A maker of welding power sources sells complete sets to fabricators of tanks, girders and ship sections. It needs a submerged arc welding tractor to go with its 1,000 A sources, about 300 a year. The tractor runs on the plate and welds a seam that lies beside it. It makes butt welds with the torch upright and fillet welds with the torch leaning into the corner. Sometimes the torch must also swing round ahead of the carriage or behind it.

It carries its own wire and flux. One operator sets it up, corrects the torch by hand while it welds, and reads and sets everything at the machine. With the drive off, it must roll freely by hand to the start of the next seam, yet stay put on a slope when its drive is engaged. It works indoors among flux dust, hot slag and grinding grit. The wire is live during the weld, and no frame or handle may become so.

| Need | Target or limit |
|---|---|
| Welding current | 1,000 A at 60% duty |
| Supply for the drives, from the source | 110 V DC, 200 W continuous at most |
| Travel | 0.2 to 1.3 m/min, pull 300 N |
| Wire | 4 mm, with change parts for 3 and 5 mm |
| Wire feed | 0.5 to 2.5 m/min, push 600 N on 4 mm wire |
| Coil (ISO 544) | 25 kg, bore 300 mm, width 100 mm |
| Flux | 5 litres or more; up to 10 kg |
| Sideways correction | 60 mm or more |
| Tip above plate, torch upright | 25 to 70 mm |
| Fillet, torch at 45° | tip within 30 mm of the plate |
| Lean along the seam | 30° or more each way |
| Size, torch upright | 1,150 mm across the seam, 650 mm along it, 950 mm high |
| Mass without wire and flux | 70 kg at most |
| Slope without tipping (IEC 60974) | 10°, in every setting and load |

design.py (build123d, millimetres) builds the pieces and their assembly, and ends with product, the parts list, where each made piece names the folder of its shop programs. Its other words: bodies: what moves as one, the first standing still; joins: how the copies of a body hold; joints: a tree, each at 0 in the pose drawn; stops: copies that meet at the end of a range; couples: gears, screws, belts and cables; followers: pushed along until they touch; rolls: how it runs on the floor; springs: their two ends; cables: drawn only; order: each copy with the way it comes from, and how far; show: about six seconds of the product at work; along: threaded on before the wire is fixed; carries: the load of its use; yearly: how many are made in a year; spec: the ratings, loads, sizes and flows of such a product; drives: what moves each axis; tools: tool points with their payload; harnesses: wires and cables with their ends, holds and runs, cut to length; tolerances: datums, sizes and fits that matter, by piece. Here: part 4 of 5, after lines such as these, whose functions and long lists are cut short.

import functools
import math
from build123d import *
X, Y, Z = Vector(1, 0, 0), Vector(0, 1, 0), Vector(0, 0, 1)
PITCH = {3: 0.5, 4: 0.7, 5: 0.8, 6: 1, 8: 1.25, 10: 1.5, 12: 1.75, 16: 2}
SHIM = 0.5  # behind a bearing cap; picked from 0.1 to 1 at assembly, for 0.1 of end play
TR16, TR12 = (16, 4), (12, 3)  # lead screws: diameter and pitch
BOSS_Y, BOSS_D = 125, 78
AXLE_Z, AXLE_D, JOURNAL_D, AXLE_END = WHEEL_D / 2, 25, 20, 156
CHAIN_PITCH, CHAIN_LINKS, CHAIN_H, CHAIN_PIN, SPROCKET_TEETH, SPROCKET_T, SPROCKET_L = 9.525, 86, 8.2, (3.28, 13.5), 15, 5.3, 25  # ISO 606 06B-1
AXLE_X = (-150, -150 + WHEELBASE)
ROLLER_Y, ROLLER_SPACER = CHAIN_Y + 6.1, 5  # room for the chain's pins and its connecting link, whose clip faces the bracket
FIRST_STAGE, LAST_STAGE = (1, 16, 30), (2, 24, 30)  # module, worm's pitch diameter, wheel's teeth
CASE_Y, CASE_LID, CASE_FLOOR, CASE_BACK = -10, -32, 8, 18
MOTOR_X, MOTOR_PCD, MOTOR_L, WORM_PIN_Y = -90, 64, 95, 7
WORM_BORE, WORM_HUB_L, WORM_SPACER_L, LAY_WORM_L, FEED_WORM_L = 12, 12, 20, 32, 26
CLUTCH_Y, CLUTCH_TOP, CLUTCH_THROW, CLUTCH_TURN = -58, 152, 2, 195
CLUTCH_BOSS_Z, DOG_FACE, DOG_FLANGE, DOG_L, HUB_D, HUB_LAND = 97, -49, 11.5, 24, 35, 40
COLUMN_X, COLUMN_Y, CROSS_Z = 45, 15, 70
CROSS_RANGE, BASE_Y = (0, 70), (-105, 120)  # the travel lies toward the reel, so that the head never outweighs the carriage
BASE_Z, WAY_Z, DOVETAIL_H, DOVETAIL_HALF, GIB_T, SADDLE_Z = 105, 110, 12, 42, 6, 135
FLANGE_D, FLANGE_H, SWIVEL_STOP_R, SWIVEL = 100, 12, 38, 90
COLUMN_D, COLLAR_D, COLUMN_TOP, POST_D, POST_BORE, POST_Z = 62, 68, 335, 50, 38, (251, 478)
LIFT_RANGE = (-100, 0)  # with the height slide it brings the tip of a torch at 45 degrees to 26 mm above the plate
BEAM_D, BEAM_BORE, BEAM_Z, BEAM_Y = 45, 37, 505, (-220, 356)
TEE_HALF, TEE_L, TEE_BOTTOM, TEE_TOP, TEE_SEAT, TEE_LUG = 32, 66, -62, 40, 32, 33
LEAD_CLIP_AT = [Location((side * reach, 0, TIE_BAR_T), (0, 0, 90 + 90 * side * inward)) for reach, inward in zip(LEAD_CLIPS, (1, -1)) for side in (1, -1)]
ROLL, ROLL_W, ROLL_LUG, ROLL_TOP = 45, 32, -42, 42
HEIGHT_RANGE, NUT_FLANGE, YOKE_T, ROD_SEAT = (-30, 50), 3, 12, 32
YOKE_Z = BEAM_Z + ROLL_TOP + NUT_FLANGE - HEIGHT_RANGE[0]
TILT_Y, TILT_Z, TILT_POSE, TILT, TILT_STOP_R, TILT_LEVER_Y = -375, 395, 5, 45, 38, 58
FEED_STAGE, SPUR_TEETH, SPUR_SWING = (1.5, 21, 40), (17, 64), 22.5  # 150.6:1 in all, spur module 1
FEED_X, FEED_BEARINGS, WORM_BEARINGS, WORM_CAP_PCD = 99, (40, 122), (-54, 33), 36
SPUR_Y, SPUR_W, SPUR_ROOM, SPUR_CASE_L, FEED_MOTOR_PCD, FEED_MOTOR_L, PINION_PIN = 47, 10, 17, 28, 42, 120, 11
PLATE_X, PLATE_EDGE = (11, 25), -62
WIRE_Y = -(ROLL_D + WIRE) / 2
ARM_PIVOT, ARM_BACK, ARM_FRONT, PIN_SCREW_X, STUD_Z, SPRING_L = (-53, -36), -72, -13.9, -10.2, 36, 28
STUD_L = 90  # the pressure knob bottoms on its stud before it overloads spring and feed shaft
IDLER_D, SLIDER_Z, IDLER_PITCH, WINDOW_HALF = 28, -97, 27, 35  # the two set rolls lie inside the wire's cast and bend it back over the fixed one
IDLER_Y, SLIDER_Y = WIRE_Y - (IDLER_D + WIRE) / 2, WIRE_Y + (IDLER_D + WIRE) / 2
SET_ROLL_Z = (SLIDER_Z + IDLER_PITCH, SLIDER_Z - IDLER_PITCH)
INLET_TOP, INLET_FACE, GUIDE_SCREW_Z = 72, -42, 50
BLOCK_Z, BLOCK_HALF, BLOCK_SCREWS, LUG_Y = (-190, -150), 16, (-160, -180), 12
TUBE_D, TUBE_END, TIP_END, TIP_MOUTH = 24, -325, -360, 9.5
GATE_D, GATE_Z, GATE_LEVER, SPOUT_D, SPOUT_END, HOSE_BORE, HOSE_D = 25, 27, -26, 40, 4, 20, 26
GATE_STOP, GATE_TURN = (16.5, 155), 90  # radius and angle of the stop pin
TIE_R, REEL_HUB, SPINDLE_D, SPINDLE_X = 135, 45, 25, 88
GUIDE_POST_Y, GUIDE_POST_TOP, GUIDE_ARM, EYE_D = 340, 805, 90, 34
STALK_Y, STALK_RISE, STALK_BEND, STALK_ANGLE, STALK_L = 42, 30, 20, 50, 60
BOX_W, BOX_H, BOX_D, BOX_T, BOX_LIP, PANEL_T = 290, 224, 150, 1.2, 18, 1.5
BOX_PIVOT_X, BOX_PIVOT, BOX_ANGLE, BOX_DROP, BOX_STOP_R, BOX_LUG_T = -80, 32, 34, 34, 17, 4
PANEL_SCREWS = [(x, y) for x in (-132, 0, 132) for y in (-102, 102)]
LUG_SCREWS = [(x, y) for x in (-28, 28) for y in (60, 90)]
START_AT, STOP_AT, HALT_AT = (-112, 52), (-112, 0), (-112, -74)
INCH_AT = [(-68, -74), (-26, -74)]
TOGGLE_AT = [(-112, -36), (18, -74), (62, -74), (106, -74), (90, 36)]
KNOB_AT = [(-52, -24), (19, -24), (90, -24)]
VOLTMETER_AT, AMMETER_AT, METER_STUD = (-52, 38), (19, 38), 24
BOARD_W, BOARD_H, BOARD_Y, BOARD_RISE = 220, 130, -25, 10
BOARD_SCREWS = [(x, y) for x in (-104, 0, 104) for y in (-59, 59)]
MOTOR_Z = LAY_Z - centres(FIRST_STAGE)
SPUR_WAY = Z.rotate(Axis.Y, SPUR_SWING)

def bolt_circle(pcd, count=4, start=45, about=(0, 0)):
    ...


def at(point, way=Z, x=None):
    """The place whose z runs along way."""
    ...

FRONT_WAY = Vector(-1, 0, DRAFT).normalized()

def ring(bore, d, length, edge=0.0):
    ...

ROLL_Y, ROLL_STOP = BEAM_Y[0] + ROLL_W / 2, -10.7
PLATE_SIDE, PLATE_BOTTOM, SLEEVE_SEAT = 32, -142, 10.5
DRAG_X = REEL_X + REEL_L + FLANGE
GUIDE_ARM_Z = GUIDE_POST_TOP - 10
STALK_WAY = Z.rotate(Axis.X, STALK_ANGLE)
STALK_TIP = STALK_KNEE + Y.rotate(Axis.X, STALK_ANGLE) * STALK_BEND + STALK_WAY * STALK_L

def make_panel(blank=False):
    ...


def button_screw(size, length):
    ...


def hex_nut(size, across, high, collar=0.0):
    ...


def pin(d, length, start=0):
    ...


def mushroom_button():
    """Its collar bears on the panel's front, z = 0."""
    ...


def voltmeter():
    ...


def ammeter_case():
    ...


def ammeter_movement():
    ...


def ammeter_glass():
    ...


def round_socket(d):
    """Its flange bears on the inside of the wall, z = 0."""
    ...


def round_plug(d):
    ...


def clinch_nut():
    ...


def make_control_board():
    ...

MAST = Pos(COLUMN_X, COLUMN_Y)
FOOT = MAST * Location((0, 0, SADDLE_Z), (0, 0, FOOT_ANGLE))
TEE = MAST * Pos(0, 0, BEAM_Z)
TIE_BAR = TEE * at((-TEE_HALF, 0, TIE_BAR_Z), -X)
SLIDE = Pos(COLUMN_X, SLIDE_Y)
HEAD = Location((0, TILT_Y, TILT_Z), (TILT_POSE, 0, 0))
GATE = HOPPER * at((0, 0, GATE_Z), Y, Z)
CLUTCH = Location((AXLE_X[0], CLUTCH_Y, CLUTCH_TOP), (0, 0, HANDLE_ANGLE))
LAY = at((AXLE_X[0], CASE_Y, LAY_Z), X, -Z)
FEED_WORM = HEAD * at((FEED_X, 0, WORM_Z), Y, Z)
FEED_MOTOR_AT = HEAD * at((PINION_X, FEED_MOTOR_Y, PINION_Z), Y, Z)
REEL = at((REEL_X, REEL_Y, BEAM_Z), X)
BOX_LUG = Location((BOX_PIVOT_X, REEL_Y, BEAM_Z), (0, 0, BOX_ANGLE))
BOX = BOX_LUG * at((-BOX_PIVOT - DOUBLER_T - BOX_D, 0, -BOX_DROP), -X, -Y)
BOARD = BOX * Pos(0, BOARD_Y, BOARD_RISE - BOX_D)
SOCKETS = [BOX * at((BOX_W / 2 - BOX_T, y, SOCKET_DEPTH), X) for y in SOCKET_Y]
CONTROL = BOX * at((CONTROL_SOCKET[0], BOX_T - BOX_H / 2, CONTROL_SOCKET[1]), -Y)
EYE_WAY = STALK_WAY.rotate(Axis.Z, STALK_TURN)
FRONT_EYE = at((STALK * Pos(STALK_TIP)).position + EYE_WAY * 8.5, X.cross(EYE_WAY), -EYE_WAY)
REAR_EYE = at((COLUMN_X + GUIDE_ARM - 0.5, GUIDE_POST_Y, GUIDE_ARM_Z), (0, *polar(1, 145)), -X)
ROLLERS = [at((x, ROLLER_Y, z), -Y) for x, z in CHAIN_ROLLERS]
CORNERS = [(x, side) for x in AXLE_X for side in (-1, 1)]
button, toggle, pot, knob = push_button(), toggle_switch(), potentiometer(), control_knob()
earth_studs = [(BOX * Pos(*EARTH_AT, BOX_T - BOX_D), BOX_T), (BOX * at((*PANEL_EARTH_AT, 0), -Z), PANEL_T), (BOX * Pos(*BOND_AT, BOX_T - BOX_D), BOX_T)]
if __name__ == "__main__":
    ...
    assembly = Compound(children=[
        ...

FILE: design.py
        *[BOX * Pos(*p, BOX_T - BOX_D) * ring(6.4, 18, 1.6) for p in LUG_SCREWS],  # Box washer
        *[BOX * Pos(*p, BOX_T + 1.6 - BOX_D) * hex_nut(6, 10, 5.2, 1.8) for p in LUG_SCREWS],  # Box nut
        *[BOX * at((*p, -BOX_T), -Z) * clinch_nut() for p in PANEL_SCREWS],  # Clinch nut
        *[BOARD * Pos(*p, -BOARD_RISE) * ring(3, 4.2, BOARD_RISE) for p in BOARD_SCREWS],  # Standoff
        *[place * Pos(0, 0, -wall) * pin(4, 12) for place, wall in earth_studs],  # Earth stud
        *[place * Pos(0, 0, 1) * hex_nut(4, 7, 3.2) for place, _ in earth_studs],  # Earth nut
        BOARD * make_control_board(),  # Control board-1
        *[BOARD * Pos(*p, 1.6) * button_screw(3, 8) for p in BOARD_SCREWS],  # Board screw
        SOCKETS[0] * round_socket(20),  # Feed socket-1
        SOCKETS[1] * round_socket(20),  # Travel socket-1
        *[place * Pos(0, 0, BOX_T) * hex_nut(20, 23, 3) for place in SOCKETS],  # Motor socket nut
        SOCKETS[0] * round_plug(20),  # Feed plug-1
        SOCKETS[1] * round_plug(20),  # Travel plug-1
        CONTROL * round_socket(24),  # Control socket-1
        CONTROL * Pos(0, 0, BOX_T) * hex_nut(24, 28, 3),  # Control socket nut-1
        CONTROL * round_plug(24),  # Control plug-1
        BOX * make_panel(),  # Panel-1
        *[BOX * Pos(*p, PANEL_T) * button_screw(4, 8) for p in PANEL_SCREWS],  # Panel screw
        BOX * Pos(*START_AT) * button,  # Start button-1
        BOX * Pos(*STOP_AT) * button,  # Stop button-1
        *[BOX * Pos(*p) * button for p in INCH_AT],  # Inch button
        *[BOX * Pos(*p, PANEL_T) * ring(22, 29, 8, 0.8) for p in (START_AT, STOP_AT, *INCH_AT)],  # Button bezel
        BOX * Pos(*HALT_AT, PANEL_T) * mushroom_button(),  # Emergency stop-1
        BOX * at((*HALT_AT, 0), -Z) * hex_nut(22, 26, 4),  # Emergency stop nut-1
        *[BOX * Pos(*p) * toggle for p in TOGGLE_AT],  # Toggle switch
        *[BOX * Pos(*p, PANEL_T) * hex_nut(6, 9, 2) for p in TOGGLE_AT],  # Toggle nut
        *[BOX * Pos(*p) * pot for p in KNOB_AT],  # Potentiometer
        *[BOX * Pos(*p, PANEL_T) * hex_nut(8, 11, 2.5) for p in KNOB_AT],  # Potentiometer nut
        *[BOX * Pos(*p, PANEL_T + 1) * knob for p in KNOB_AT],  # Control knob
        BOX * Pos(*VOLTMETER_AT, PANEL_T) * voltmeter(),  # Voltmeter-1
        BOX * at((*VOLTMETER_AT, 0), -Z) * ring(44, 51, 6),  # Voltmeter ring-1
        BOX * Pos(*AMMETER_AT, PANEL_T) * ammeter_case(),  # Ammeter-1
        BOX * Pos(*AMMETER_AT, PANEL_T) * ammeter_movement(),  # Ammeter movement-1
        BOX * Pos(*AMMETER_AT, PANEL_T) * ammeter_glass(),  # Ammeter glass-1
        *[BOX * at((AMMETER_AT[0] + s, AMMETER_AT[1] + s, 0), -Z) * hex_nut(3, 5.5, 2.4) for s in (-METER_STUD, METER_STUD)],  # Ammeter nut
    ])


def made(folder, material, finish):
    return {"folder": folder, "material": material, "finish": finish}


def unit(name, material, finish, grams, *threads):
    return {"bought": name, "material": material, "finish": finish, "grams": grams, **({"threads": list(threads)} if threads else {})}


def thread(male, d, start, end, pitch=None):
    """Between two points, or two places on z."""
    start, end = ([0, 0, p] if isinstance(p, (int, float)) else list(p) for p in (start, end))
    return {"male": male, "d": d, "pitch": pitch or PITCH[d], "from": start, "to": end}


def each(name, last, first=1):
    return [f"{name}-{k}" for k in range(first, last + 1)]


def one(*names):
    return [f"{name}-1" for name in names]


def point(frame, *p):
    return list((frame * Pos(*p)).position)


def way(frame, v):
    return list((frame * Pos(v)).position - frame.position)


def put(copies, source=None, travel=60, frame=Location(), **more):
    step = {"put": [copies] if isinstance(copies, str) else copies, **more}
    return step if source is None else {**step, "from": way(frame, source), "travel": travel}


def rings(name, k):
    return [f"{name} inner-{k}", f"{name} outer-{k}"]


def group(name, *steps):
    return {"group": name, "steps": list(steps)}


def joint(name, kind, on, moves, place, axis, span=None, **more):
    return {"name": name, "type": kind, "on": on, "moves": moves, "at": list(place), "axis": list(axis), **({"range": list(span)} if span else {}), **more}


YELLOW, DARK, OLIVE, GREY = "#f0c62a paint", "#45403a paint", "#6f6a58 paint", "#77786f paint"
ALLOY, STEEL, FREE, C45, SHEET = "aluminium 6061-T6", "mild steel S235", "free-cutting steel 11SMnPb30", "steel C45", "steel DC01"
BRONZE, PHENOLIC, BLACKENED, ZINC, BLACK = "phosphor bronze", "phenolic laminate", "blackened steel", "zinc steel", "black plastic"
TRAVEL_MOTOR = "permanent-magnet DC motor 55 mm, 110 V, 50 W, 3000 rpm, 0.16 N m, with suppression capacitors and Mini-Fit socket"
FEED_MOTOR = "permanent-magnet DC motor 70 mm, 110 V, 100 W, 3000 rpm, 0.32 N m, with suppression capacitors"
IDLER = "V-groove track roller ball bearing 8 x 30 x 14, sealed"
CHAIN_ROLLER = "stud track roller KR 16, 16 x 11, M6, sealed"
THRUST = "thrust ball bearing 51101, 12 x 26 x 9"
LEAD_CLIP = "P-clip 18 mm, band 15 wide, rubber-lined steel, M6"
AMMETER = "moving-coil panel ammeter 60 x 60, 1000 A on a 75 mV shunt"
VOLTMETER = "round moving-coil panel voltmeter 50 mm, 100 V"
HALT = "emergency stop button 22 mm, 32 mm head, twist release, 1 NC, 3 A 125 V DC"
MOTOR_WAYS = {"Feed": 4, "Travel": 3}  # so that the two plugs cannot be swapped

PIECES = {
    "Carriage body": made("carriage_body", "cast iron", YELLOW),
    "Bottom cover": made("bottom_cover", "aluminium 5052-H32", YELLOW),
    "Front cover": made("front_cover", SHEET, YELLOW),
    "Chain bracket": made("chain_bracket", STEEL, ZINC),
    "Drive axle": made("drive_axle", C45, BLACKENED),
    "Axle": made("axle", C45, BLACKENED),
    "Axle cap": made("axle_cap", ALLOY, "aluminium"),
    "Axle spacer": made("axle_spacer", FREE, BLACKENED),
    "Wheel": made("wheel", "aluminium A356", GREY),
    "Tyre": made("tyre", "rubber NR", "#55554f rubber"),
    "Travel case": made("travel_case", ALLOY, "aluminium"),
    "Travel lid": made("travel_lid", ALLOY, "aluminium"),
    "Clutch hub": made("clutch_hub", BRONZE, "bronze"),
    "Lay shaft": made("lay_shaft", C45, "steel"),
    "Worm spacer": made("worm_spacer", FREE, "steel"),
    "Lay shaft cap": made("lay_shaft_cap", ALLOY, "aluminium"),
    "Clutch dog": made("clutch_dog", "alloy steel 42CrMo4", BLACKENED),
    "Clutch spring": made("clutch_spring", "spring steel", "steel"),
    "Clutch shaft": made("clutch_shaft", C45, BLACKENED),
    "Clutch handle": made("clutch_handle", "aluminium 6061-T4", "#2c2f3d paint"),
    "Slide base": made("slide_base", "cast iron", YELLOW),
    "Saddle": made("saddle", "cast iron", YELLOW),
    "Gib": made("gib", "brass C360", "brass"),
    "Cross nut": made("cross_nut", BRONZE, "bronze"),
    "Cross screw": made("cross_screw", FREE, BLACKENED),
    "Cross screw housing": made("cross_bearing", "cast iron", BLACKENED),
    "Column foot": made("column_foot", "ductile iron", YELLOW),
    "Column flange": made("column_flange", STEEL, YELLOW),
    "Column": made("column", STEEL, YELLOW),
    "Lift nut": made("lift_nut", BRONZE, "bronze"),
    "Post": made("post", STEEL, BLACKENED),
    "Lift screw": made("lift_screw", FREE, BLACKENED),
    "Cross clamp": made("cross_clamp", ALLOY, DARK),
    "Tie bar": made("tie_bar", STEEL, DARK),
    "Beam": made("beam", STEEL, "chrome"),
    "Roll clamp": made("roll_clamp", ALLOY, DARK),
    "Guide block": made("guide_block", ALLOY, DARK),
    "Height nut": made("height_nut", BRONZE, "bronze"),
    "Slide rod": made("slide_rod", C45, BLACKENED),
    "Slide yoke": {**made("slide_yoke", STEEL, BLACKENED), "threads": [thread(False, 8, (0, STALK_Y, YOKE_T), (0, STALK_Y, 0))]},
    "Height screw": made("height_screw", FREE, BLACKENED),
    "Head bracket": made("head_bracket", ALLOY, DARK),
    "Feed gearbox": made("feed_gearbox", ALLOY, YELLOW),
    "Gearbox cover": made("gearbox_cover", ALLOY, YELLOW),
    "Feed shaft": made("feed_shaft", C45, "steel"),

    "Feed worm shaft": made("feed_worm_shaft", C45, "steel"),
    "Worm cap": made("worm_cap", ALLOY, YELLOW),
    "Spur gear": made("spur_gear", C45, "steel"),
    "Spur case": made("spur_case", ALLOY, DARK),
    "Motor pinion": made("motor_pinion", "alloy steel 42CrMo4", "steel"),
    "Head insulator": made("head_insulator", PHENOLIC, "#4d3328 plastic"),
    "Feed plate": made("feed_plate", ALLOY, DARK),
    "Bolt sleeve": made("bolt_sleeve", PHENOLIC, "#4d3328 plastic"),
    "Roll hub": made("roll_hub", PHENOLIC, "#4d3328 plastic"),
    "Feed roll": made("feed_roll", "tool steel O1", BLACKENED),
    "Roll cap": made("roll_cap", PHENOLIC, "#4d3328 plastic"),
    "Inlet block": {**made("inlet_block", ALLOY, YELLOW), "threads": [thread(False, 8, (0, INLET_FACE, STUD_Z), (0, INLET_FACE + 9, STUD_Z))]},
    "Wire guide": made("wire_guide", C45, BLACKENED),
    "Pressure arm": made("pressure_arm", ALLOY, "#4d3a30 paint"),
    "Pressure roll": made("pressure_roll", "tool steel O1", BLACKENED),
    "Pressure spring": made("pressure_spring", "spring steel", BLACKENED),
    "Straightener slider": made("straightener_slider", "brass C360", "brass"),
    "Idler stub": made("idler_stub", FREE, BLACKENED),
    "Torch bar": made("torch_bar", ALLOY, YELLOW),
    "Terminal block": {**made("terminal_block", "copper", "#7d6248 copper"), "threads": [thread(False, 16, (0, WIRE_Y, BLOCK_Z[0]), (0, WIRE_Y, BLOCK_Z[0] + 22))]},
    "Contact tube": {**made("contact_tube", "copper", "#7d6248 copper"), "threads": [thread(True, 16, 4, 19), thread(False, 12, TUBE_END - BLOCK_Z[0], TUBE_END - BLOCK_Z[0] + 15)]},
    "Contact tip": {**made("contact_tip", "copper", "copper"), "threads": [thread(True, 12, 3, 12)]},
    "Outlet bush": made("outlet_bush", PHENOLIC, "#4d3328 plastic"),
    "Flux outlet": made("flux_outlet", STEEL, "nickel"),
    "Flux inlet": made("flux_inlet", STEEL, "nickel"),
    "Pointer clamp": made("pointer_clamp", PHENOLIC, "#4d3328 plastic"),
    "Pointer": made("pointer", FREE, BLACKENED),
    "Hopper side": made("hopper_side", SHEET, YELLOW),
    "Hopper end": made("hopper_end", SHEET, YELLOW),
    "Filling tray": made("filling_tray", SHEET, "#d9a43a paint"),
    "Hopper doubler": made("hopper_doubler", STEEL, YELLOW),
    "Hopper bracket": made("hopper_bracket", STEEL, YELLOW),
    "Flux spout": made("flux_spout", STEEL, YELLOW),
    "Flux gate": made("flux_gate", FREE, BLACKENED),
    "Rear bracket": {**made("rear_bracket", "ductile iron", DARK), "threads": [thread(False, 16, (SPINDLE_X - COLUMN_X, 0, 0), (BEAM_D / 2, 0, 0))]},
    "Reel spindle": {**made("reel_spindle", FREE, ZINC), "threads": [thread(True, 16, -4, -20), thread(True, 12, DRAG_X - SPINDLE_X + 21, DRAG_X - SPINDLE_X + 43)]},
    "Reel hub": made("reel_hub", STEEL, OLIVE),
    "Reel bush": made("reel_bush", "acetal (POM)", BLACK),
    "Reel spider": made("reel_spider", STEEL, OLIVE),
    "Reel ring": made("reel_ring", STEEL, "#cfd2d2 paint"),
    "Reel drum": made("reel_drum", SHEET, "#cfd2d2 paint"),
    "Reel pillar": made("reel_pillar", STEEL, OLIVE),
    "Drag washer": made("drag_washer", STEEL, ZINC),
    "Drag sleeve": made("drag_sleeve", "brass C360", "brass"),
    "Drag spring": made("drag_spring", "spring steel", BLACKENED),
    "Guide post": {**made("guide_post", FREE, "#5e4636 paint"), "threads": [thread(False, 8, *((x, 0, GUIDE_ARM_Z - BEAM_Z) for x in (9, -9))), thread(True, 12, -38, -14)]},
    "Guide stalk": {**made("guide_stalk", C45, BLACKENED), "threads": [thread(True, 8, 0, YOKE_T + 7), thread(True, 8, STALK_TIP, STALK_TIP - STALK_WAY * 16)]},
    "Guide eye": {**made("guide_eye", ALLOY, DARK), "threads": [thread(False, 8, (EYE_D / 2, 0, 0), (8, 0, 0))]},
    "Eye bush": made("eye_bush", "acetal (POM)", BLACK),
    "Box lug": made("box_lug", STEEL, YELLOW),
    "Box doubler": made("box_doubler", STEEL, "#f5dc32 paint"),
    "Box shell": made("box_shell", SHEET, "#f5dc32 paint"),
    "Box end": made("box_end", SHEET, "#f5dc32 paint"),
    "Box socket end": made("box_socket_end", SHEET, "#f5dc32 paint"),
    "Panel": made("panel", SHEET, "#c4b283 paint"),
    "Control board": made("control_board", "FR4", "green"),

    # Screws and rods are 8.8 or better. Those that are neither set by hand nor held by a lock nut go in with thread lock, as do the reel spindle and the chain rollers' nuts.
    **{name: {"bought": standard} for standard, names in {
        "ISO4762 M4x12": ("Lay cap screw", "Travel motor screw", "Worm cap screw"),
        "ISO4762 M5x25": ("Housing screw",),
        "ISO4762 M5x30": ("Spur case screw",),
        "ISO4762 M6x12": ("Chain bracket screw",),
        "ISO4762 M6x16": ("Roll stop screw", "Hopper screw"),
        "ISO4762 M6x20": ("Base screw",),
        "ISO4762 M6x25": ("Feed plate screw",),
        "ISO4762 M6x30": ("Inlet screw",),
        "ISO4762 M8x12": ("Lift guide screw",),
        "ISO4762 M8x20": ("Foot screw", "Rod screw", "Torch bar screw"),
        "ISO4762 M8x30": ("Idler screw",),
        "ISO4762 M8x35": ("Beam screw",),
        "ISO4762 M8x40": ("Guide block screw",),
        "ISO4762 M8x65": ("Rear bracket screw",),
        "ISO7380 M3x8": ("Board screw",),
        "ISO7380 M4x8": ("Panel screw",),
        "ISO7380 M5x8": ("Front screw",),
        "ISO7380 M5x12": ("Bottom screw", "Feed motor screw"),
        "ISO7380 M5x16": ("Axle cap screw",),
        "ISO7380 M5x20": ("Lid screw",),
        "ISO7380 M6x8": ("Clip screw",),
        "ISO7380 M6x10": ("Lead clip screw",),
        "ISO7380 M6x16": ("Tie bar screw", "Post screw"),
        "ISO7380 M6x20": ("Box screw",),
        "ISO7380 M8x16": ("Wheel screw",),
        "ISO7380 M8x30": ("Handle screw",),
        "ISO10642 M5x16": ("Gearbox cover screw",),
        "ISO10642 M6x20": ("Case screw",),
        "ISO10642 M8x20": ("Cross nut screw",),
        "ISO4017 M12x20": ("Lug bolt",),
        "ISO4026 M4x5": ("Pressure pin screw",),
        "ISO4026 M5x8": ("Wire guide screw",),
        "ISO4026 M6x35": ("Gib screw",),
        "ISO4032 M3": ("Ammeter nut",),
        "ISO4032 M4": ("Earth nut",),
        "ISO4032 M6": ("Gib nut",),
        "ISO4035 M6": ("Chain roller nut",),
        "ISO4035 M8": ("Stud nut",),
        "ISO7040 M6": ("Box nut",),
        "ISO7040 M12": ("Spindle nut", "Guide post nut"),
        "ISO7089 M6": ("Feed plate washer", "Chain bracket washer", "Lead clip washer"),
        "ISO7089 M12": ("Lug washer",),
        "ISO2338 10x24": ("Pressure pin",),
        "ROD M8x90": ("Pressure stud", "Guide arm"),
        "CLINCH M4": ("Clinch nut",),
        "STANDOFF M3x10": ("Standoff",),
        "STUD M4x12": ("Earth stud",),
        "BEARING 6001": ("Worm bearing inner", "Worm bearing outer"),
        "BEARING 6004": ("Axle bearing inner", "Axle bearing outer"),
        "BEARING 6200": ("Pressure bearing inner", "Pressure bearing outer"),
        "BEARING 6201": ("Lay end bearing inner", "Lay end bearing outer"),
        "BEARING 6202": ("Lay bearing inner", "Lay bearing outer"),
        "BEARING 6203": ("Feed bearing inner", "Feed bearing outer"),
    }.items() for name in names},

    "Travel motor": unit(TRAVEL_MOTOR, "steel", "black paint", 750),
    "Travel motor rotor": unit(TRAVEL_MOTOR, "steel", "steel", 350),
    "Feed motor": unit(FEED_MOTOR, "steel", "#3a3835 paint", 1250, *(thread(False, 5, (*p, 0), (*p, 9)) for p in bolt_circle(FEED_MOTOR_PCD))),
    "Feed motor rotor": unit(FEED_MOTOR, "steel", "steel", 650),
    "Sprocket": unit("sprocket 06B-1, 15 teeth, bore 20, keyway 6", C45, "steel", 141),
    "Chain": unit(f"roller chain 06B-1, simplex, {CHAIN_LINKS} pitches", "steel", "steel", 335),
    "Chain roller stud": unit(CHAIN_ROLLER, "bearing steel 100Cr6", "steel", 8, thread(True, 6, -7, -16)),
    "Chain roller": unit(CHAIN_ROLLER, "bearing steel 100Cr6", "steel", 11),
    "Chain roller spacer": unit(f"round steel spacer M6 x {ROLLER_SPACER}, bore 6.4, outside 12", "steel", ZINC, 3.2),
    "Chain roller washer": unit("large washer ISO 7093 M6, 6.4 x 18 x 1.6", "steel", ZINC, 2.8),
    **{name: unit(f"case-hardened ground worm, module {stage[0]}, pitch diameter {stage[1]}, one start, bore {bore}", "case-hardening steel 16MnCr5", "steel", grams)
       for name, stage, bore, grams in (("Motor worm", FIRST_STAGE, 8, 28), ("Lay shaft worm", LAST_STAGE, WORM_BORE, 96), ("Feed worm", FEED_STAGE, WORM_BORE, 57))},
    **{name: unit(f"throated bronze worm wheel, module {stage[0]}, {stage[2]} teeth, {torque} N m, bore {bore} with keyway", BRONZE, "bronze", grams)
       for name, stage, torque, bore, grams in (("First worm wheel", FIRST_STAGE, 4, WORM_BORE, 71), ("Axle worm wheel", LAST_STAGE, 40, HUB_D, 445), ("Feed worm wheel", FEED_STAGE, 25, 17, 385))},
    "Axle key": unit("round-ended key 6 x 6 x 14 to DIN 6885", C45, "steel", 3.6),
    "Dog key": unit("round-ended key 8 x 7 x 20 to DIN 6885", C45, "steel", 8),
    "Hub key": unit("round-ended key 5 x 5 x 25 to DIN 6885", C45, "steel", 4.7),
    "Lay shaft key": unit("round-ended key 4 x 4 x 14 to DIN 6885", C45, "steel", 1.7),
    "Feed key": unit("round-ended key 5 x 5 x 16 to DIN 6885", C45, "steel", 2.9),
    "Spur key": unit("round-ended key 3 x 3 x 10 to DIN 6885", C45, "steel", 0.7),
    "Dowel": unit("hardened dowel pin 4 m6 x 12, steel, ISO 8734", "bearing steel 100Cr6", "steel", 1.2),
    "Box washer": unit("large washer ISO 7093 M6, 6.4 x 18 x 1.6", "steel", ZINC, 2.8),
    "Wheel washer": unit("heavy washer 8.4 x 28 x 4", "steel", ZINC, 17),
    "Pressure washer": unit("large washer ISO 7093 M8, 8.4 x 24 x 2", "steel", ZINC, 6),
    "Spindle washer": unit("large washer ISO 7093 M12, 13 x 37 x 3", "steel", ZINC, 22),
    "Spring seat washer": unit("washer 25 x 44 x 2", "steel", ZINC, 16),
    "Lay shaft shim": unit("shim ring DIN 988 12 x 18 x 1", "steel", "steel", 1.1),
    "Axle shim": unit("shim ring DIN 988 30 x 42 x 2", "steel", "steel", 10.7),
    **{name: unit(f"shim ring DIN 988 {size} x {SHIM}, picked at assembly", "steel", "steel", grams)
       for name, size, grams in (("Lay cap shim", "25 x 35", 1.8), ("Worm cap shim", "20 x 28", 1.2), ("Cover shim", "28 x 40", 2.5))},
    "Feed shim": unit("shim ring DIN 988 17 x 24 x 1", "steel", "steel", 1.8),
    "Pressure shim": unit("shim ring DIN 988 10 x 16 x 2", "steel", "steel", 1.9),
    **{name: {**unit("retaining ring 16 x 1 to DIN 471", "spring steel", BLACKENED, 1), "flexible": True} for name in ("Clutch circlip", "Eye circlip")},
    "Spur circlip": {**unit("retaining ring 10 x 1 to DIN 471", "spring steel", BLACKENED, 0.5), "flexible": True},
    "Gate circlip": {**unit("retaining ring 25 x 1.2 to DIN 471", "spring steel", BLACKENED, 2), "flexible": True},
    "Axle wave washer": {**unit("wave spring washer for bearing 6004, 41.6 x 35 x 0.5, 75 N", "spring steel", "steel", 1.6), "flexible": True},
    "Gate wave washer": unit("wave washer 25.2 x 32 x 0.4, free height 2.5", "spring steel", BLACKENED, 1),
    "Height wave washer": unit("wave washer 10.5 x 20 x 0.25, free height 1.8", "spring steel", BLACKENED, 0.5),
    **{name: unit(f"spring pin {size} to ISO 8752", "spring steel", BLACKENED, grams) for name, size, grams in (
        ("Motor pin", "3 x 12", 0.4), ("Height pin", "3 x 20", 0.7), ("Gate stop pin", "4 x 10", 0.6), ("Clutch stop pin", "4 x 12", 0.7), ("Worm pin", "4 x 16", 1),
        ("Handwheel pin", "4 x 24", 1.5), ("Stop pin", "6 x 12", 1.6), ("Gate lever", "6 x 60", 8))},
    "Hub seal": unit("radial shaft seal DIN 3760 35 x 47 x 7, NBR", "rubber NBR", "black rubber", 12),
    "Lid seal": unit("radial shaft seal DIN 3760 40 x 52 x 7, NBR", "rubber NBR", "black rubber", 14),
    "Grease nipple": unit("grease nipple M6, DIN 71412 A, straight", "steel", ZINC, 3.1, thread(True, 6, 0, -5.5)),
    "Feed seal": unit("radial shaft seal DIN 3760 17 x 30 x 7, NBR", "rubber NBR", "black rubber", 7),
    "Lift bush": unit("oil-filled bronze bush 12 x 16 x 8", "sintered bronze", "bronze", 5),
    **{f"Lift bearing {part}": unit(THRUST, "bearing steel 100Cr6", "steel", grams) for part, grams in (("housing washer", 8.1), ("balls", 5.5), ("shaft washer", 8.4))},
    "Rod bush": unit("wrapped bush 16 x 18 x 20, PTFE lined", "bronze", "bronze", 8),
    "Handwheel": unit("lobed phenolic handwheel 63, bore 12, cross hole 4", "bakelite", BLACK, 72),
    "Height handwheel": unit("lobed phenolic handwheel 42, bore 10, cross hole 3", "bakelite", BLACK, 28),
    "Clamping lever": unit("adjustable clamping lever M8 x 32, lever 63 mm, zinc", "steel", "black paint", 85, thread(True, 8, 0, -32)),
    "Tilt lever": unit("adjustable clamping lever M8 x 45, lever 63 mm, zinc", "steel", "black paint", 90, thread(True, 8, 0, -45)),
    "Lift lock lever": unit("adjustable clamping lever M8 x 16, lever 63 mm, zinc", "steel", "black paint", 80, thread(True, 8, 0, -16)),
    "Height lock knob": unit("star knob 32, M6x12 stud, DIN 6336", "steel", BLACK, 14, thread(True, 6, 0, -12)),
    "Roll knob": unit("star knob 32, M6x20 stud, DIN 6336", "steel", BLACK, 16, thread(True, 6, 0, -20)),
    "Box knob": unit("star knob 50, M10x20 stud, DIN 6336", "steel", BLACK, 58, thread(True, 10, 0, -20)),
    "Pressure knob": unit("star knob 50, M8 threaded steel bush, DIN 6336", "steel", BLACK, 42, thread(False, 8, 0, 22)),
    "Reel knob": unit("star knob 40, closed plastic head on an M8 threaded steel bush, DIN 6336", "steel", BLACK, 25, thread(False, 8, 0, 22)),
    "Straightener screw": unit("thumb screw M6 x 30, with collar, closed phenolic head 24 x 15", "steel", BLACK, 14, thread(True, 6, 0, -30)),
    "Arm pivot screw": unit("shoulder screw ISO 7379 10 x 25, M8", "steel", BLACKENED, 30, thread(True, 8, 0, -13)),
    "Idler inner ring": unit(IDLER, "bearing steel 100Cr6", "steel", 11),
    "Idler roll": unit(IDLER, "bearing steel 100Cr6", BLACKENED, 45),
    "Thumb screw": unit("thumb screw M6 x 16, with collar, closed phenolic head 24 x 15", "steel", BLACK, 11, thread(True, 6, 0, -16)),
    "Pointer screw": unit("knurled thumb screw M4 x 10, with collar, head 16 x 9.5", "steel", ZINC, 8, thread(True, 4, 0, -10)),
    "Oil hole knob": unit("ball knob 34 mm with M8 x 10 stud, black", "bakelite", BLACK, 32, thread(True, 8, 0, -10)),
    "Inspection plug": unit("ribbed hole plug for a 25 mm hole", "LDPE", "#40201c plastic", 3),
    "Cable gland": unit("nylon cable gland M16 x 1.5, closed on a 7 mm cable", "PA6", BLACK, 7, thread(True, 16, 0, -8, 1.5)),
    "Cable clip": unit("nylon P-clip for a 7 mm cable, M6 hole", "PA6", BLACK, 1),
    "Lead clip": unit(LEAD_CLIP, "steel", ZINC, 12.4),
    "Lead clip liner": {**unit(LEAD_CLIP, "rubber", "black rubber", 2.5), "flexible": True},
    "Cable lug": unit("tubular cable lug 150 mm2, M12", "copper", "#7d6248 copper", 85),
    "Flux hose": {**unit("rubber flux hose 20 x 26, 340 long", "rubber", "#7a7068 rubber", 90), "tube": HOSE_D},
    "Hose clip": unit("worm-drive hose clip 20 to 32, band 9 x 0.7", "steel", ZINC, 14),
    "Wire coil": {**unit("coil of copper-coated 4 mm welding wire, 25 kg, 300 x 100", "steel", "#c58a78 copper", 25000), "prop": True},
    **{f"{name} socket": unit(f"round panel socket 20 mm, {ways} female contacts, 250 V, 10 A", "zinc", "nickel", 18, thread(True, 20, 0, 13, 1)) for name, ways in MOTOR_WAYS.items()},
    "Motor socket nut": unit("panel nut M20 x 1", "brass", "nickel", 3, thread(False, 20, 0, 3, 1)),
    **{f"{name} plug": unit(f"round cable plug 20 mm, {ways} pins, 250 V, 10 A", "zinc", "#4a4742 paint", 42, thread(False, 20, 5, 13, 1)) for name, ways in MOTOR_WAYS.items()},
    "Control socket": unit("round panel socket 24 mm, 12 pins, 250 V, 5 A", "zinc", "nickel", 26, thread(True, 24, 0, 13, 1)),
    "Control socket nut": unit("panel nut M24 x 1", "brass", "nickel", 5, thread(False, 24, 0, 3, 1)),
    "Control plug": unit("round cable plug 24 mm, 12 female contacts, 250 V, 5 A", "zinc", "#4a4742 paint", 60, thread(False, 24, 5, 13, 1)),
    **{name: unit(f"panel push button 22 mm, momentary, raised, {contact}, 5 A, {colour}", "PC", f"{shade} plastic", 22, thread(True, 22, 0, 9, 1))
       for name, contact, colour, shade in (("Start button", "1 NO", "green", "#2f5a34"), ("Stop button", "1 NC", "red", "#d8261c"), ("Inch button", "1 NO", "blue", "#3f9fbf"))},
    "Button bezel": unit("front ring nut M22 x 1", "aluminium", "chrome", 6, thread(False, 22, 0, 8, 1)),
    "Emergency stop": unit(HALT, "PC", "#e03a1c plastic", 35, thread(True, 22, 0, -14, 1)),
    "Emergency stop nut": unit("panel nut M22 x 1", "brass", "nickel", 6, thread(False, 22, 0, 4, 1)),
    "Toggle switch": unit("toggle switch M6, on-off, SPST, 3 A 250 V", "brass", "nickel", 4.5, thread(True, 6, 0, 9, 0.75)),
    "Toggle nut": unit("panel nut M6 x 0.75", "brass", "brass", 0.7, thread(False, 6, 0, 2, 0.75)),
    "Potentiometer": unit("rotary potentiometer 24 mm, 10k linear, round shaft 20, M8", "steel", ZINC, 22, thread(True, 8, 0, 7, 0.75)),
    "Potentiometer nut": unit("panel nut M8 x 0.75", "brass", "nickel", 1.2, thread(False, 8, 0, 2.5, 0.75)),
    "Control knob": unit("fluted push-on control knob with skirt, 32 x 21, 6 mm shaft", "ABS", BLACK, 8),
    "Voltmeter": unit(VOLTMETER, "ABS", BLACK, 60, thread(True, 44, 0, -14, 1)),
    "Voltmeter ring": unit("ring nut M44 x 1", "ABS", BLACK, 4, thread(False, 44, 0, 6, 1)),
    "Ammeter": unit(AMMETER, "ABS", "#dfe2dc plastic", 60, *(thread(True, 3, (s, s, 0), (s, s, -9)) for s in (-METER_STUD, METER_STUD))),
    "Ammeter movement": unit(AMMETER, "ABS", "#8c8668 plastic", 5),
    "Ammeter glass": unit(AMMETER, "acrylic", "clear", 5),
}

BODIES = {
    "carriage": one("Carriage body"),
    **{name: [axle, f"Sprocket-{k + 1}", f"Axle spacer-{k + 5}", f"Axle key-{k + 5}", *each("Axle spacer", 2 * k + 8, 2 * k + 7),
              *(copy for piece in ("Axle bearing inner", "Axle spacer", "Axle key", "Wheel", "Tyre", "Wheel washer", "Wheel screw") for copy in each(piece, 2 * k + 2, 2 * k + 1)), *more]
       for k, (name, axle, more) in enumerate((("drive axle", "Drive axle-1", one("Dog key", "Spring seat washer", "Clutch spring")), ("rear axle", "Axle-1", [])))},
    **{f"chain roller {k}": [f"Chain roller-{k}"] for k in (1, 2)},
    "axle worm wheel": one("Clutch hub", "Axle worm wheel", "Hub key"),
    "lay shaft": one("Lay shaft", "Lay shaft worm", "Worm pin", "Worm spacer", "First worm wheel", "Lay shaft key", "Lay shaft shim", "Lay bearing inner", "Lay end bearing inner"),
    "travel rotor": one("Travel motor rotor", "Motor worm", "Motor pin"),
    "dog": one("Clutch dog"),
    "clutch handle": one("Clutch shaft", "Clutch circlip", "Clutch handle", "Handle screw"),
    "cross screw": one("Cross screw", "Handwheel", "Handwheel pin"),
    "saddle": one("Saddle", "Gib", "Cross nut", "Cross nut screw", "Column foot", "Clamping lever", "Stop pin") + each("Gib screw", 3) + each("Gib nut", 3) + each("Foot screw", 4),
    "column": one("Column", "Column flange", "Lift nut", "Lift guide screw", "Lift lock lever"),
    "beam": one("Post", "Cross clamp", "Tie bar", "Lift bush", "Lift bearing housing washer", "Beam", "Rear bracket", "Rear bracket screw", "Reel spindle", "Drag washer", "Drag sleeve", "Drag spring", "Spindle washer", "Spindle nut",
                "Guide post", "Guide post nut", "Guide arm", "Guide eye", "Eye bush", "Eye circlip", "Box knob") + each("Post screw", 4) + each("Beam screw", 2) + each("Tie bar screw", 2) + each("Stud nut", 3, 2) + ["Stop pin-3"]
    + [copy for piece in ("Lead clip", "Lead clip liner", "Lead clip washer", "Lead clip screw") for copy in each(piece, 4)],
    "lift screw": ["Lift screw-1", "Handwheel-2", "Handwheel pin-2", "Lift bearing shaft washer-1", "Lift bearing balls-1"],
    "guide block": one("Roll clamp", "Roll stop screw", "Guide block", "Height nut", "Height lock knob") + each("Guide block screw", 2) + each("Rod bush", 4) + ["Clamping lever-2"],
    "height slide": one("Head bracket", "Slide yoke", "Tilt lever", "Guide stalk") + each("Slide rod", 2) + each("Rod screw", 4) + each("Stud nut", 5, 4) + ["Guide eye-2", "Eye bush-2", "Eye circlip-2"],
    "height screw": one("Height screw", "Height wave washer", "Height handwheel", "Height pin"),
    "head": one("Feed gearbox", "Gearbox cover", "Feed seal", "Worm cap", "Spur case", "Feed motor", "Head insulator", "Feed plate", "Inlet block", "Wire guide", "Wire guide screw", "Arm pivot screw", "Pressure stud", "Stud nut",
                "Pressure spring", "Pressure washer", "Pressure knob", "Torch bar", "Terminal block", "Contact tube", "Contact tip", "Flux outlet", "Flux inlet", "Pointer clamp", "Pointer",
                "Pointer screw", "Filling tray", "Hopper doubler", "Hopper bracket", "Flux spout", "Gate stop pin", "Flux hose", "Outlet bush", "Cover shim", "Worm cap shim", "Idler stub", "Idler inner ring", "Idler screw")
    + ["Stop pin-2", "Grease nipple-2", "Dowel-1", "Dowel-2"] + each("Hopper screw", 3)
    + [copy for piece in ("Feed bearing outer", "Worm bearing outer", "Inlet screw", "Cable lug", "Lug washer", "Lug bolt", "Thumb screw", "Hopper side", "Hopper end", "Hose clip") for copy in each(piece, 2)]
    + [copy for piece in ("Gearbox cover screw", "Worm cap screw", "Spur case screw", "Feed motor screw", "Bolt sleeve", "Feed plate washer", "Feed plate screw", "Torch bar screw") for copy in each(piece, 4)],
    "feed roll": one("Feed shaft", "Feed worm wheel", "Feed shim", "Roll hub", "Feed roll", "Roll cap", "Roll knob", "Feed key") + each("Feed bearing inner", 2),
    "feed worm": one("Feed worm shaft", "Feed worm", "Spur gear", "Spur key", "Spur circlip") + ["Worm pin-2", "Worm spacer-2"] + each("Worm bearing inner", 2),
    "feed rotor": ["Feed motor rotor-1", "Motor pinion-1", "Motor pin-2"],
    "pressure arm": one("Pressure arm", "Pressure pin", "Pressure pin screw", "Pressure bearing inner") + each("Pressure shim", 2),
    "pressure roll": one("Pressure roll", "Pressure bearing outer"),
    "straightener": one("Straightener slider") + [copy for piece in ("Idler stub", "Idler inner ring", "Idler screw") for copy in each(piece, 3, 2)],
    "straightener screw": one("Straightener screw"),
    **{f"idler {k}": [f"Idler roll-{k}"] for k in (1, 2, 3)},
    "flux gate": one("Flux gate", "Gate wave washer", "Gate circlip", "Gate lever"),
    "reel": one("Reel hub", "Reel drum", "Wire coil") + each("Reel bush", 2) + each("Reel spider", 2) + each("Reel ring", 2) + each("Reel pillar", 4) + each("Reel knob", 4),
    "control box": one("Box shell", "Box doubler", "Box lug", "Box end", "Box socket end", "Feed socket", "Feed plug", "Travel socket", "Travel plug", "Control board", "Control socket", "Control socket nut", "Control plug", "Panel", "Start button",
                       "Stop button", "Emergency stop", "Emergency stop nut", "Voltmeter", "Voltmeter ring", "Ammeter", "Ammeter movement", "Ammeter glass")
    + [copy for piece, count in (("Box screw", 4), ("Box washer", 4), ("Box nut", 4), ("Earth stud", 3), ("Earth nut", 3), ("Clinch nut", 6), ("Standoff", 6), ("Board screw", 6), ("Motor socket nut", 2), ("Panel screw", 6),
                                 ("Inch button", 2), ("Button bezel", 4), ("Toggle switch", 5), ("Toggle nut", 5), ("Potentiometer", 3), ("Potentiometer nut", 3), ("Control knob", 3), ("Ammeter nut", 2))
       for copy in each(piece, count)],
}

JOINS = [[copy, host, kind] for kind, seats in {
    "press": {  # bought pins, bushes, seals and clinch parts are drawn without their oversize
        "Carriage body-1": one("Inspection plug", "Clutch stop pin"),
        "Drive axle-1": each("Axle bearing inner", 2) + ["Dog key-1"],
        "Axle-1": each("Axle bearing inner", 4, 3),
        "Clutch hub-1": one("Axle worm wheel", "Hub key"),
        "Travel case-1": ["Hub seal-1"],
        "Travel lid-1": ["Lid seal-1"],
        "Lay shaft-1": one("Lay bearing inner", "Lay end bearing inner", "Worm pin"),
        "Travel motor rotor-1": ["Motor pin-1"],
        "Feed motor rotor-1": ["Motor pin-2"],
        "Cross screw-1": ["Handwheel pin-1"],
        "Lift screw-1": ["Handwheel pin-2", "Lift bearing shaft washer-1"],
        "Height screw-1": ["Height pin-1"],
        "Saddle-1": ["Stop pin-1"],
        "Column flange-1": ["Lift nut-1"],
        "Cross clamp-1": ["Lift bush-1"],
        "Guide block-1": ["Height nut-1", *each("Rod bush", 4)],
        "Feed gearbox-1": ["Stop pin-2", "Dowel-1", "Dowel-2", "Feed seal-1"],
        "Feed shaft-1": each("Feed bearing inner", 2),
        "Feed worm shaft-1": each("Worm bearing inner", 2) + ["Worm pin-2"],
        "Contact tube-1": ["Outlet bush-1"],
        "Pressure roll-1": ["Pressure bearing outer-1"],
        "Flux gate-1": ["Gate lever-1"],
        "Flux spout-1": ["Gate stop pin-1"],
        "Flux hose-1": one("Flux spout", "Flux inlet"),  # pushed on, and squeezed by its clips
        "Rear bracket-1": ["Stop pin-3"],
        "Reel hub-1": each("Reel bush", 2),
        "Box shell-1": each("Clinch nut", 6) + each("Standoff", 6) + ["Earth stud-1", "Earth stud-3"],
        "Panel-1": ["Earth stud-2"],
        **{f"Potentiometer-{k}": [f"Control knob-{k}"] for k in (1, 2, 3)},
    },
    "glue": {
        **{f"Wheel-{k}": [f"Tyre-{k}"] for k in range(1, 5)},
        "Ammeter-1": one("Ammeter movement", "Ammeter glass"),  # the meter is bought whole
    },
    "weld": {  # MIG on the column, TIG on sheet and wire
        "Column flange-1": ["Column-1"],
        "Flux outlet-1": ["Flux inlet-1"],
        "Hopper side-1": each("Hopper end", 2),
        "Hopper side-2": each("Hopper end", 2),
        "Flux spout-1": each("Hopper end", 2) + each("Hopper side", 2),
        "Hopper doubler-1": one("Hopper end", "Hopper bracket"),
        "Reel spider-1": one("Reel hub", "Reel ring", "Reel drum") + each("Reel pillar", 4),
        "Reel spider-2": ["Reel ring-2"],
        "Box shell-1": one("Box end", "Box socket end", "Box doubler"),
    },
    "clamp": {"Flux hose-1": each("Hose clip", 2)},
    "snap": {f"Eye bush-{k}": [f"Eye circlip-{k}"] for k in (1, 2)},
    "rests": {wall: ["Filling tray-1"] for wall in each("Hopper side", 2) + each("Hopper end", 2)},
}.items() for host, copies in seats.items() for copy in copies]

TILT_RANGE = (-TILT - TILT_POSE, TILT - TILT_POSE)
FILLET = {"head tilt": TILT_RANGE[0]}  # upright, the torch meets the plate before the slides reach their lower stops
JOINTS = [
    joint("travel", "hinge", "carriage", "axle worm wheel", (AXLE_X[0], CASE_Y, AXLE_Z), Y),
    joint("freewheel", "hinge", "axle worm wheel", "drive axle", (AXLE_X[0], CASE_Y, AXLE_Z), Y, after={"clutch": CLUTCH_TURN}),
    joint("rear axle", "hinge", "carriage", "rear axle", (AXLE_X[1], 0, AXLE_Z), Y),
    *(joint(f"chain roller {k + 1}", "hinge", "carriage", f"chain roller {k + 1}", place.position, Y) for k, place in enumerate(ROLLERS)),
    joint("lay shaft", "hinge", "carriage", "lay shaft", LAY.position, X),
    joint("travel rotor", "hinge", "carriage", "travel rotor", (MOTOR_X, CASE_BACK, MOTOR_Z), Y),
    joint("clutch", "hinge", "carriage", "clutch handle", CLUTCH.position, -Z, (0, CLUTCH_TURN)),
    joint("dog", "slide", "drive axle", "dog", (AXLE_X[0], DOG_FACE, AXLE_Z), -Y, (0, 2 * CLUTCH_THROW - 0.4)),
    joint("cross handwheel", "hinge", "carriage", "cross screw", (COLUMN_X, -BOSS_Y, CROSS_Z), -Y, [90 * v for v in CROSS_RANGE]),
    joint("cross slide", "slide", "carriage", "saddle", point(MAST, 0, 0, WAY_Z), Y, CROSS_RANGE),
    joint("column swivel", "hinge", "saddle", "column", FOOT.position, Z, (-SWIVEL, SWIVEL), holds_by=one("Column foot", "Column flange")),
    joint("beam lift", "slide", "column", "beam", point(MAST, 0, 0, COLUMN_TOP), Z, LIFT_RANGE, after=FILLET, holds_by=one("Lift lock lever", "Post")),
    joint("lift handwheel", "hinge", "beam", "lift screw", point(TEE, 0, 0, TEE_TOP), Z, [90 * v for v in LIFT_RANGE], after=FILLET, holds_by=one("Lift screw", "Lift nut")),  # the thread locks itself
    joint("head roll", "hinge", "beam", "guide block", (COLUMN_X, ROLL_Y, BEAM_Z), Y, (-ROLL, ROLL), holds_by=one("Roll clamp", "Beam")),
    joint("fine height", "slide", "guide block", "height slide", point(SLIDE, 0, 0, BEAM_Z), Z, HEIGHT_RANGE, after=FILLET, holds_by=one("Height lock knob", "Slide rod")),
    joint("height handwheel", "hinge", "height slide", "height screw", point(SLIDE, 0, 0, YOKE_Z), Z, [120 * v for v in HEIGHT_RANGE], after=FILLET, holds_by=one("Height wave washer", "Slide yoke")),
    joint("head tilt", "hinge", "height slide", "head", (COLUMN_X, TILT_Y, TILT_Z), X, TILT_RANGE, holds_by=one("Head bracket", "Feed gearbox")),
    joint("wire feed", "hinge", "head", "feed roll", point(HEAD, FEED_X, 0, 0), X),
    joint("feed worm", "hinge", "head", "feed worm", FEED_WORM.position, way(HEAD, Y)),
    joint("feed rotor", "hinge", "head", "feed rotor", FEED_MOTOR_AT.position, way(HEAD, Y)),
    joint("pressure arm", "hinge", "head", "pressure arm", point(HEAD, 0, *ARM_PIVOT), X, (-2.3, 2.3), holds_by="load"),  # wire of 3 to 5 mm holds it open
    joint("pressure roll", "hinge", "pressure arm", "pressure roll", point(HEAD, 0, 2 * WIRE_Y, 0), X),
    joint("straightener screw", "screw", "head", "straightener screw", point(HEAD, sum(PLATE_X) / 2, PLATE_SIDE, SLIDER_Z), way(HEAD, Y), (-1075, 9500), pitch=PITCH[6], comes_out=True),
    joint("straightener", "slide", "head", "straightener", point(HEAD, sum(PLATE_X) / 2, SLIDER_Y, SLIDER_Z), way(HEAD, Y), (-3, 3), holds_by="load"),  # the wire presses it on its screw
    joint("idler 1", "hinge", "head", "idler 1", point(HEAD, 0, IDLER_Y, SLIDER_Z), X),
    *(joint(f"idler {k}", "hinge", "straightener", f"idler {k}", point(HEAD, 0, SLIDER_Y, z), X) for k, z in enumerate(SET_ROLL_Z, 2)),
    joint("flux gate", "hinge", "head", "flux gate", GATE.position, way(HEAD, Y), (0, GATE_TURN), holds_by=one("Gate wave washer", "Flux spout")),
    joint("reel", "hinge", "beam", "reel", REEL.position, X, holds_by=["Drag washer-1", "Reel bush-2"]),
    joint("box swivel", "hinge", "beam", "control box", BOX_LUG.position, Z, (-BOX_ANGLE, 0), holds_by=one("Box knob", "Box lug")),
]

STOPS = [{"joint": name, "at": end, "between": between} for name, ends, between in (
    ("clutch", (0, CLUTCH_TURN), one("Clutch shaft", "Clutch stop pin")),
    ("cross slide", CROSS_RANGE, one("Cross nut", "Slide base")),
    ("column swivel", (-SWIVEL, SWIVEL), one("Column flange", "Stop pin")),
    ("beam lift", LIFT_RANGE, one("Post", "Lift guide screw")),
    ("head roll", (-ROLL, ROLL), one("Roll stop screw", "Beam")),
    ("fine height", HEIGHT_RANGE[:1], one("Slide yoke", "Height nut")),
    ("fine height", HEIGHT_RANGE[1:], one("Head bracket", "Guide block")),
    ("head tilt", TILT_RANGE, ["Stop pin-2", "Head bracket-1"]),
    ("straightener", (-3, 3), one("Straightener slider", "Feed plate")),
    ("box swivel", (-BOX_ANGLE, 0), ["Box lug-1", "Stop pin-3"]),
    ("flux gate", (0, GATE_TURN), one("Flux gate", "Gate stop pin")),
) for end in ends]


def wheel_steps(k, out):
    """Cap and wheel at one corner."""
    washer = f"{'Axle shim' if k % 2 else 'Axle wave washer'}-{(k + 1) // 2}"
    return [group(f"cap {k}", put(f"Axle cap-{k}"), put(washer, -out, 20)), put(f"@cap {k}", out), put(each("Axle cap screw", 3 * k, 3 * k - 2), out, 40),
            put(f"Axle spacer-{k}", out), put(f"Axle spacer-{k + 6}", out), put(f"Axle key-{k}", Z, 10), group(f"wheel {k}", put(f"Wheel-{k}"), put(f"Tyre-{k}", out, 30)), put(f"@wheel {k}", out),
            put(f"Wheel washer-{k}", out), put(f"Wheel screw-{k}", out)]


def sprocket_steps(k):
    return [put(f"Axle key-{k + 4}", Z, 10), put(f"Sprocket-{k}", -Y, 80), put(f"Axle spacer-{k + 4}", -Y), put(rings("Axle bearing", 2 * k - 1), -Y), put(rings("Axle bearing", 2 * k), Y)]


def head_put(copies, source, travel=60, **more):
    return put(copies, source, travel, HEAD, **more)


def box_put(copies, source, travel=60):
    return put(copies, source, travel, BOX)


def box_path(copies, *moves):
    return put(copies, path=[way(BOX, move) for move in moves])


ORDER = [
    put("Carriage body-1"), put("Clutch stop pin-1", Z), put("Clutch shaft-1", Z, 90), put("Clutch circlip-1", -Z, 110), put("Clutch handle-1", X, 30, CLUTCH), put("Handle screw-1", -X, 40, CLUTCH),
    put("Slide base-1", Z), put(each("Base screw", 4), Z), put("Saddle-1", Y, 200), put("Gib-1", Y, 180), put(each("Gib screw", 3), X, 35), put(each("Gib nut", 3), X, 15),
    group("lay shaft", put("Lay shaft-1"), put("Lay shaft worm-1", X, 100), put("Worm pin-1", Z, 25), put("Worm spacer-1", X), put("Lay shaft key-1", -Z, 10), put("First worm wheel-1", X), put("Lay shaft shim-1", X),
          put(rings("Lay bearing", 1), -X), put(rings("Lay end bearing", 1), X)),
    group("travel motor", put(one("Travel motor", "Travel motor rotor")), put("Motor worm-1", -Y), put("Motor pin-1", Z, 20)),
    group("travel lid", put("Travel lid-1"), put("Lid seal-1", -Y)), group("clutch hub", put("Clutch hub-1"), put("Hub key-1", Z, 10)),
    group("travel drive", put("Travel case-1"), put("Hub seal-1", Y), put("@lay shaft", -X, 130), put("Lay cap shim-1", -X), put("Lay shaft cap-1", -X), put(each("Lay cap screw", 4), -X), put("Grease nipple-1", -X),
          put("@travel motor", Y, 45, lead=math.pi * FIRST_STAGE[0], at=[MOTOR_X, 0, MOTOR_Z]), put(each("Travel motor screw", 4), Y, 110),
          put("Axle worm wheel-1", path=[[0, 0, -2.1], [0, -70, 0]]), put("@travel lid", -Y), put(each("Lid screw", 4), -Y), put("@clutch hub", -Y, 80),
          put("Drive axle-1", Y, 280), put("Dog key-1", Z, 10), put("Clutch dog-1", -Y, 120), put("Clutch spring-1", -Y, 100), put("Spring seat washer-1", -Y, 80), *sprocket_steps(1)),
    put("@travel drive", -Z, 130), put(each("Case screw", 4), Z, 25),
    group("rear axle", put("Axle-1"), *sprocket_steps(2)), put("@rear axle", -Z, 80),
    *(step for k, (_, side) in enumerate(CORNERS) for step in wheel_steps(k + 1, Y * side)),
    group("chain bracket", put("Chain bracket-1"), put(each("Chain roller spacer", 2), -Y), *(put([f"Chain roller stud-{k}", f"Chain roller-{k}"], -Y) for k in (1, 2)),
          put(each("Chain roller washer", 2), Y), put(each("Chain roller nut", 2), Y)),
    put("@chain bracket", -Z, 80), put(each("Chain bracket washer", 2), -Z, 80), put(each("Chain bracket screw", 2), -Z, 80), put("Front cover-1", FRONT_WAY), put(each("Front screw", 2), FRONT_WAY),
    put("Chain-1", in_place="opened"), put("Oil hole knob-1", Z), put("Inspection plug-1", -Y), put("Cable gland-1", Z), put("Cable clip-1", -Z, 80), put("Clip screw-1", -Z, 80),
    put("Cross nut-1", -Z, 110), put("Cross nut screw-1", Z), put("Cross screw-1", -Y, 205, lead=TR16[1], at=[COLUMN_X, 0, CROSS_Z]), put("Cross screw housing-1", -Y), put(each("Housing screw", 2), -Y),
    put("Handwheel-1", -Y), put("Handwheel pin-1", -X, 30), put("Bottom cover-1", -Z), put(each("Bottom screw", 4), -Z),
    put("Stop pin-1", Z), group("column", put("Column flange-1"), put("Column-1", Z), put("Lift nut-1", Z, 210)), put("@column", Z),
    put("Column foot-1", Z, 220), put(each("Foot screw", 4), Z), put("Clamping lever-1", -Y, 40, FOOT),
    # The shaft washer is pressed on by itself, with a sleeve; cage and housing washer are then laid on it
    group("lift screw", put("Lift screw-1"), *(put(f"Lift bearing {part}-1", Z) for part in ("shaft washer", "balls", "housing washer"))),
    group("beam", put("Cross clamp-1"), put("Lift bush-1", Z),
          put("Beam-1", -Y, 400), put(each("Beam screw", 2), Z), put("@lift screw", -Z, 130), put("Handwheel-2", Z), put("Handwheel pin-2", -X, 30),
          put("Post-1", -Z, 300), put(each("Post screw", 2), -Y, 20), put(each("Post screw", 4, 3), Y, 20)),
    put("@beam", Z, 110, lead=TR16[1], at=list(MAST.position)), put("Lift guide screw-1", Y, 20), put("Lift lock lever-1", X, 20), put("Tie bar-1", -X), put(each("Tie bar screw", 2), -X),
    *(put([f"Lead clip-{k}", f"Lead clip liner-{k}"], -X) for k in range(1, 5)),
    *(put(f"Lead clip washer-{k + 1}", (X + Z).normalized(), 15, TIE_BAR * place) for k, place in enumerate(LEAD_CLIP_AT)), put(each("Lead clip screw", 4), -X),

    put("Rear bracket-1", Y, 160), put("Rear bracket screw-1", Z, 80), put("Stop pin-3", Z), put("Reel spindle-1", X), put("Guide post-1", Z), put("Guide post nut-1", -Z),
    put("Guide arm-1", X, 30), put(each("Stud nut", 3, 2), X, 80), put("Guide eye-1", X, 20), put("Eye bush-1", -Z, 25, REAR_EYE), put("Eye circlip-1", Z, 10, REAR_EYE),
    group("reel", put("Reel spider-1"), put("Reel hub-1", X), put(each("Reel pillar", 4), X), put("Reel ring-1", X, 120), put("Reel drum-1", X, 130), put("Reel bush-1", -X), put("Reel bush-2", X)),
    put("@reel", X, 185), put("Drag washer-1", X), put("Drag sleeve-1", X), put("Drag spring-1", X), put("Spindle washer-1", X), put("Spindle nut-1", X),
    # The panel's earth nut comes off once more for its ring terminal
    group("panel", put("Panel-1"), box_put("Earth stud-2", Z), box_put("Earth nut-2", -Z), box_put(one("Start button", "Stop button") + each("Inch button", 2) + each("Toggle switch", 5) + each("Potentiometer", 3), -Z),
          box_put(each("Button bezel", 4) + each("Toggle nut", 5) + each("Potentiometer nut", 3), Z), box_put(each("Control knob", 3), Z), box_put(one("Emergency stop", "Voltmeter"), Z),
          box_put(one("Ammeter", "Ammeter movement", "Ammeter glass"), Z), box_put(one("Emergency stop nut", "Voltmeter ring") + each("Ammeter nut", 2), -Z)),
    group("box", put("Box shell-1"), box_path(each("Clinch nut", 6), -Z * 10, X * BOX_W), box_put("Box end-1", -X), box_put("Box socket end-1", X), box_put("Box doubler-1", -Z),
          box_put(each("Standoff", 6) + ["Earth stud-1", "Earth stud-3"], -Z, 20),
          box_put("Box lug-1", -Z), box_put(each("Box screw", 4), -Z), *(box_path(each(piece, 4), Z * 20, -Y * 20, Z * BOX_D) for piece in ("Box washer", "Box nut")),
          box_path(one("Feed socket", "Travel socket"), -X * 25, Z * BOX_D), box_put(each("Motor socket nut", 2), X),
          box_path("Control socket-1", Y * 45, Z * BOX_D), box_put("Control socket nut-1", -Y), box_put("Control board-1", Z, 160), box_put(each("Board screw", 6), Z, BOX_D), box_put(["Earth nut-1", "Earth nut-3"], Z, BOX_D)),
    put("@box", Z, 30), put("Box knob-1", Z), box_put("@panel", Z), box_put(each("Panel screw", 6), Z), box_put(one("Feed plug", "Travel plug"), X, 14), box_put("Control plug-1", -Y, 20),

    group("guide block", put("Guide block-1"), put(each("Rod bush", 2), -Z), put(each("Rod bush", 4, 3), Z), put("Height nut-1", Z), put("Roll clamp-1", Y), put(each("Guide block screw", 2), Y)),
    put("@guide block", -Y), put("Roll stop screw-1", -X, 25), put("Clamping lever-2", -X, 40),
    group("head bracket", put("Head bracket-1"), put(each("Slide rod", 2), Z), put(each("Rod screw", 2), -Z)), put("@head bracket", -Z, 120), put("Height screw-1", Z, 110, lead=TR12[1], at=list(SLIDE.position)),
    put("Slide yoke-1", Z), put(each("Rod screw", 4, 3), Z), put("Height wave washer-1", Z), put("Height handwheel-1", Z), put("Height pin-1", -X, 30), put("Height lock knob-1", -Y, 20),
    group("stalk", put("Guide stalk-1"), put("Stud nut-5", -Z, 20), put("Stud nut-4", EYE_WAY, 20), put("Guide eye-2", EYE_WAY, 20), put("Eye bush-2", -Z, 25, FRONT_EYE), put("Eye circlip-2", Z, 10, FRONT_EYE)),
    put("@stalk", Z, 20),
    group("feed worm", put("Feed worm shaft-1"), head_put("Feed worm-1", Y, 100), head_put("Worm pin-2", Z, 25), head_put("Worm spacer-2", Y), head_put(rings("Worm bearing", 1), -Y)),

    group("feed shaft", put("Feed shaft-1"), head_put("Feed key-1", -Z, 10), put("Feed worm wheel-1", X), put("Feed shim-1", X), put(rings("Feed bearing", 1), -X, 70), put(rings("Feed bearing", 2), X)),
    group("feed motor", put(one("Feed motor", "Feed motor rotor")), head_put("Motor pinion-1", -Y), head_put("Motor pin-2", SPUR_WAY, 20), head_put("Spur case-1", -Y), head_put(each("Feed motor screw", 4), -Y)),
    group("feed gearbox", put("Feed gearbox-1"), put("Stop pin-2", -X), head_put(each("Dowel", 2), Y), head_put(rings("Worm bearing", 2), -Y, 110), head_put("Grease nipple-2", -Z),
          put("@feed shaft", X, 160), put("Cover shim-1", X), put("Gearbox cover-1", X), put(each("Gearbox cover screw", 4), X), put("Feed seal-1", -X),
          head_put("@feed worm", -Y, 130, lead=math.pi * FEED_STAGE[0], at=list(FEED_WORM.position)), head_put("Worm cap shim-1", -Y), head_put("Worm cap-1", -Y), head_put(each("Worm cap screw", 4), -Y),
          head_put("Spur key-1", Z, 10), head_put("Spur gear-1", Y), head_put("Spur circlip-1", Y, 10), head_put("@feed motor", Y), head_put(each("Spur case screw", 4), Y)),
    put("@feed gearbox", X, 80), put("Tilt lever-1", -Z), put("Head insulator-1", -X),
    group("feed plate", put("Feed plate-1"), put("Straightener slider-1", X), put(each("Idler stub", 3), -X), *(put([f"Idler inner ring-{k}", f"Idler roll-{k}"], -X) for k in (1, 2, 3)),
          put(each("Idler screw", 3), -X), head_put("Straightener screw-1", Y)),
    put("@feed plate", -X), put(each("Bolt sleeve", 4), -X), put(each("Feed plate washer", 4), -X), put(each("Feed plate screw", 4), -X),
    put("Roll hub-1", -X), put("Feed roll-1", -X), put("Roll cap-1", -X), put("Roll knob-1", -X),
    group("inlet", put("Inlet block-1"), head_put("Wire guide-1", Z), put("Wire guide screw-1", -X, 15), head_put("Pressure stud-1", -Y), head_put("Stud nut-1", -Y, STUD_L)), put("@inlet", -X), put(each("Inlet screw", 2), -X),
    group("pressure roll", put("Pressure roll-1"), put(rings("Pressure bearing", 1), -X), put("Pressure shim-1", -X), put("Pressure shim-2", X)),
    group("pressure arm", put("Pressure arm-1"), head_put("@pressure roll", Y), put("Pressure pin-1", -X), head_put("Pressure pin screw-1", Y, 10)),
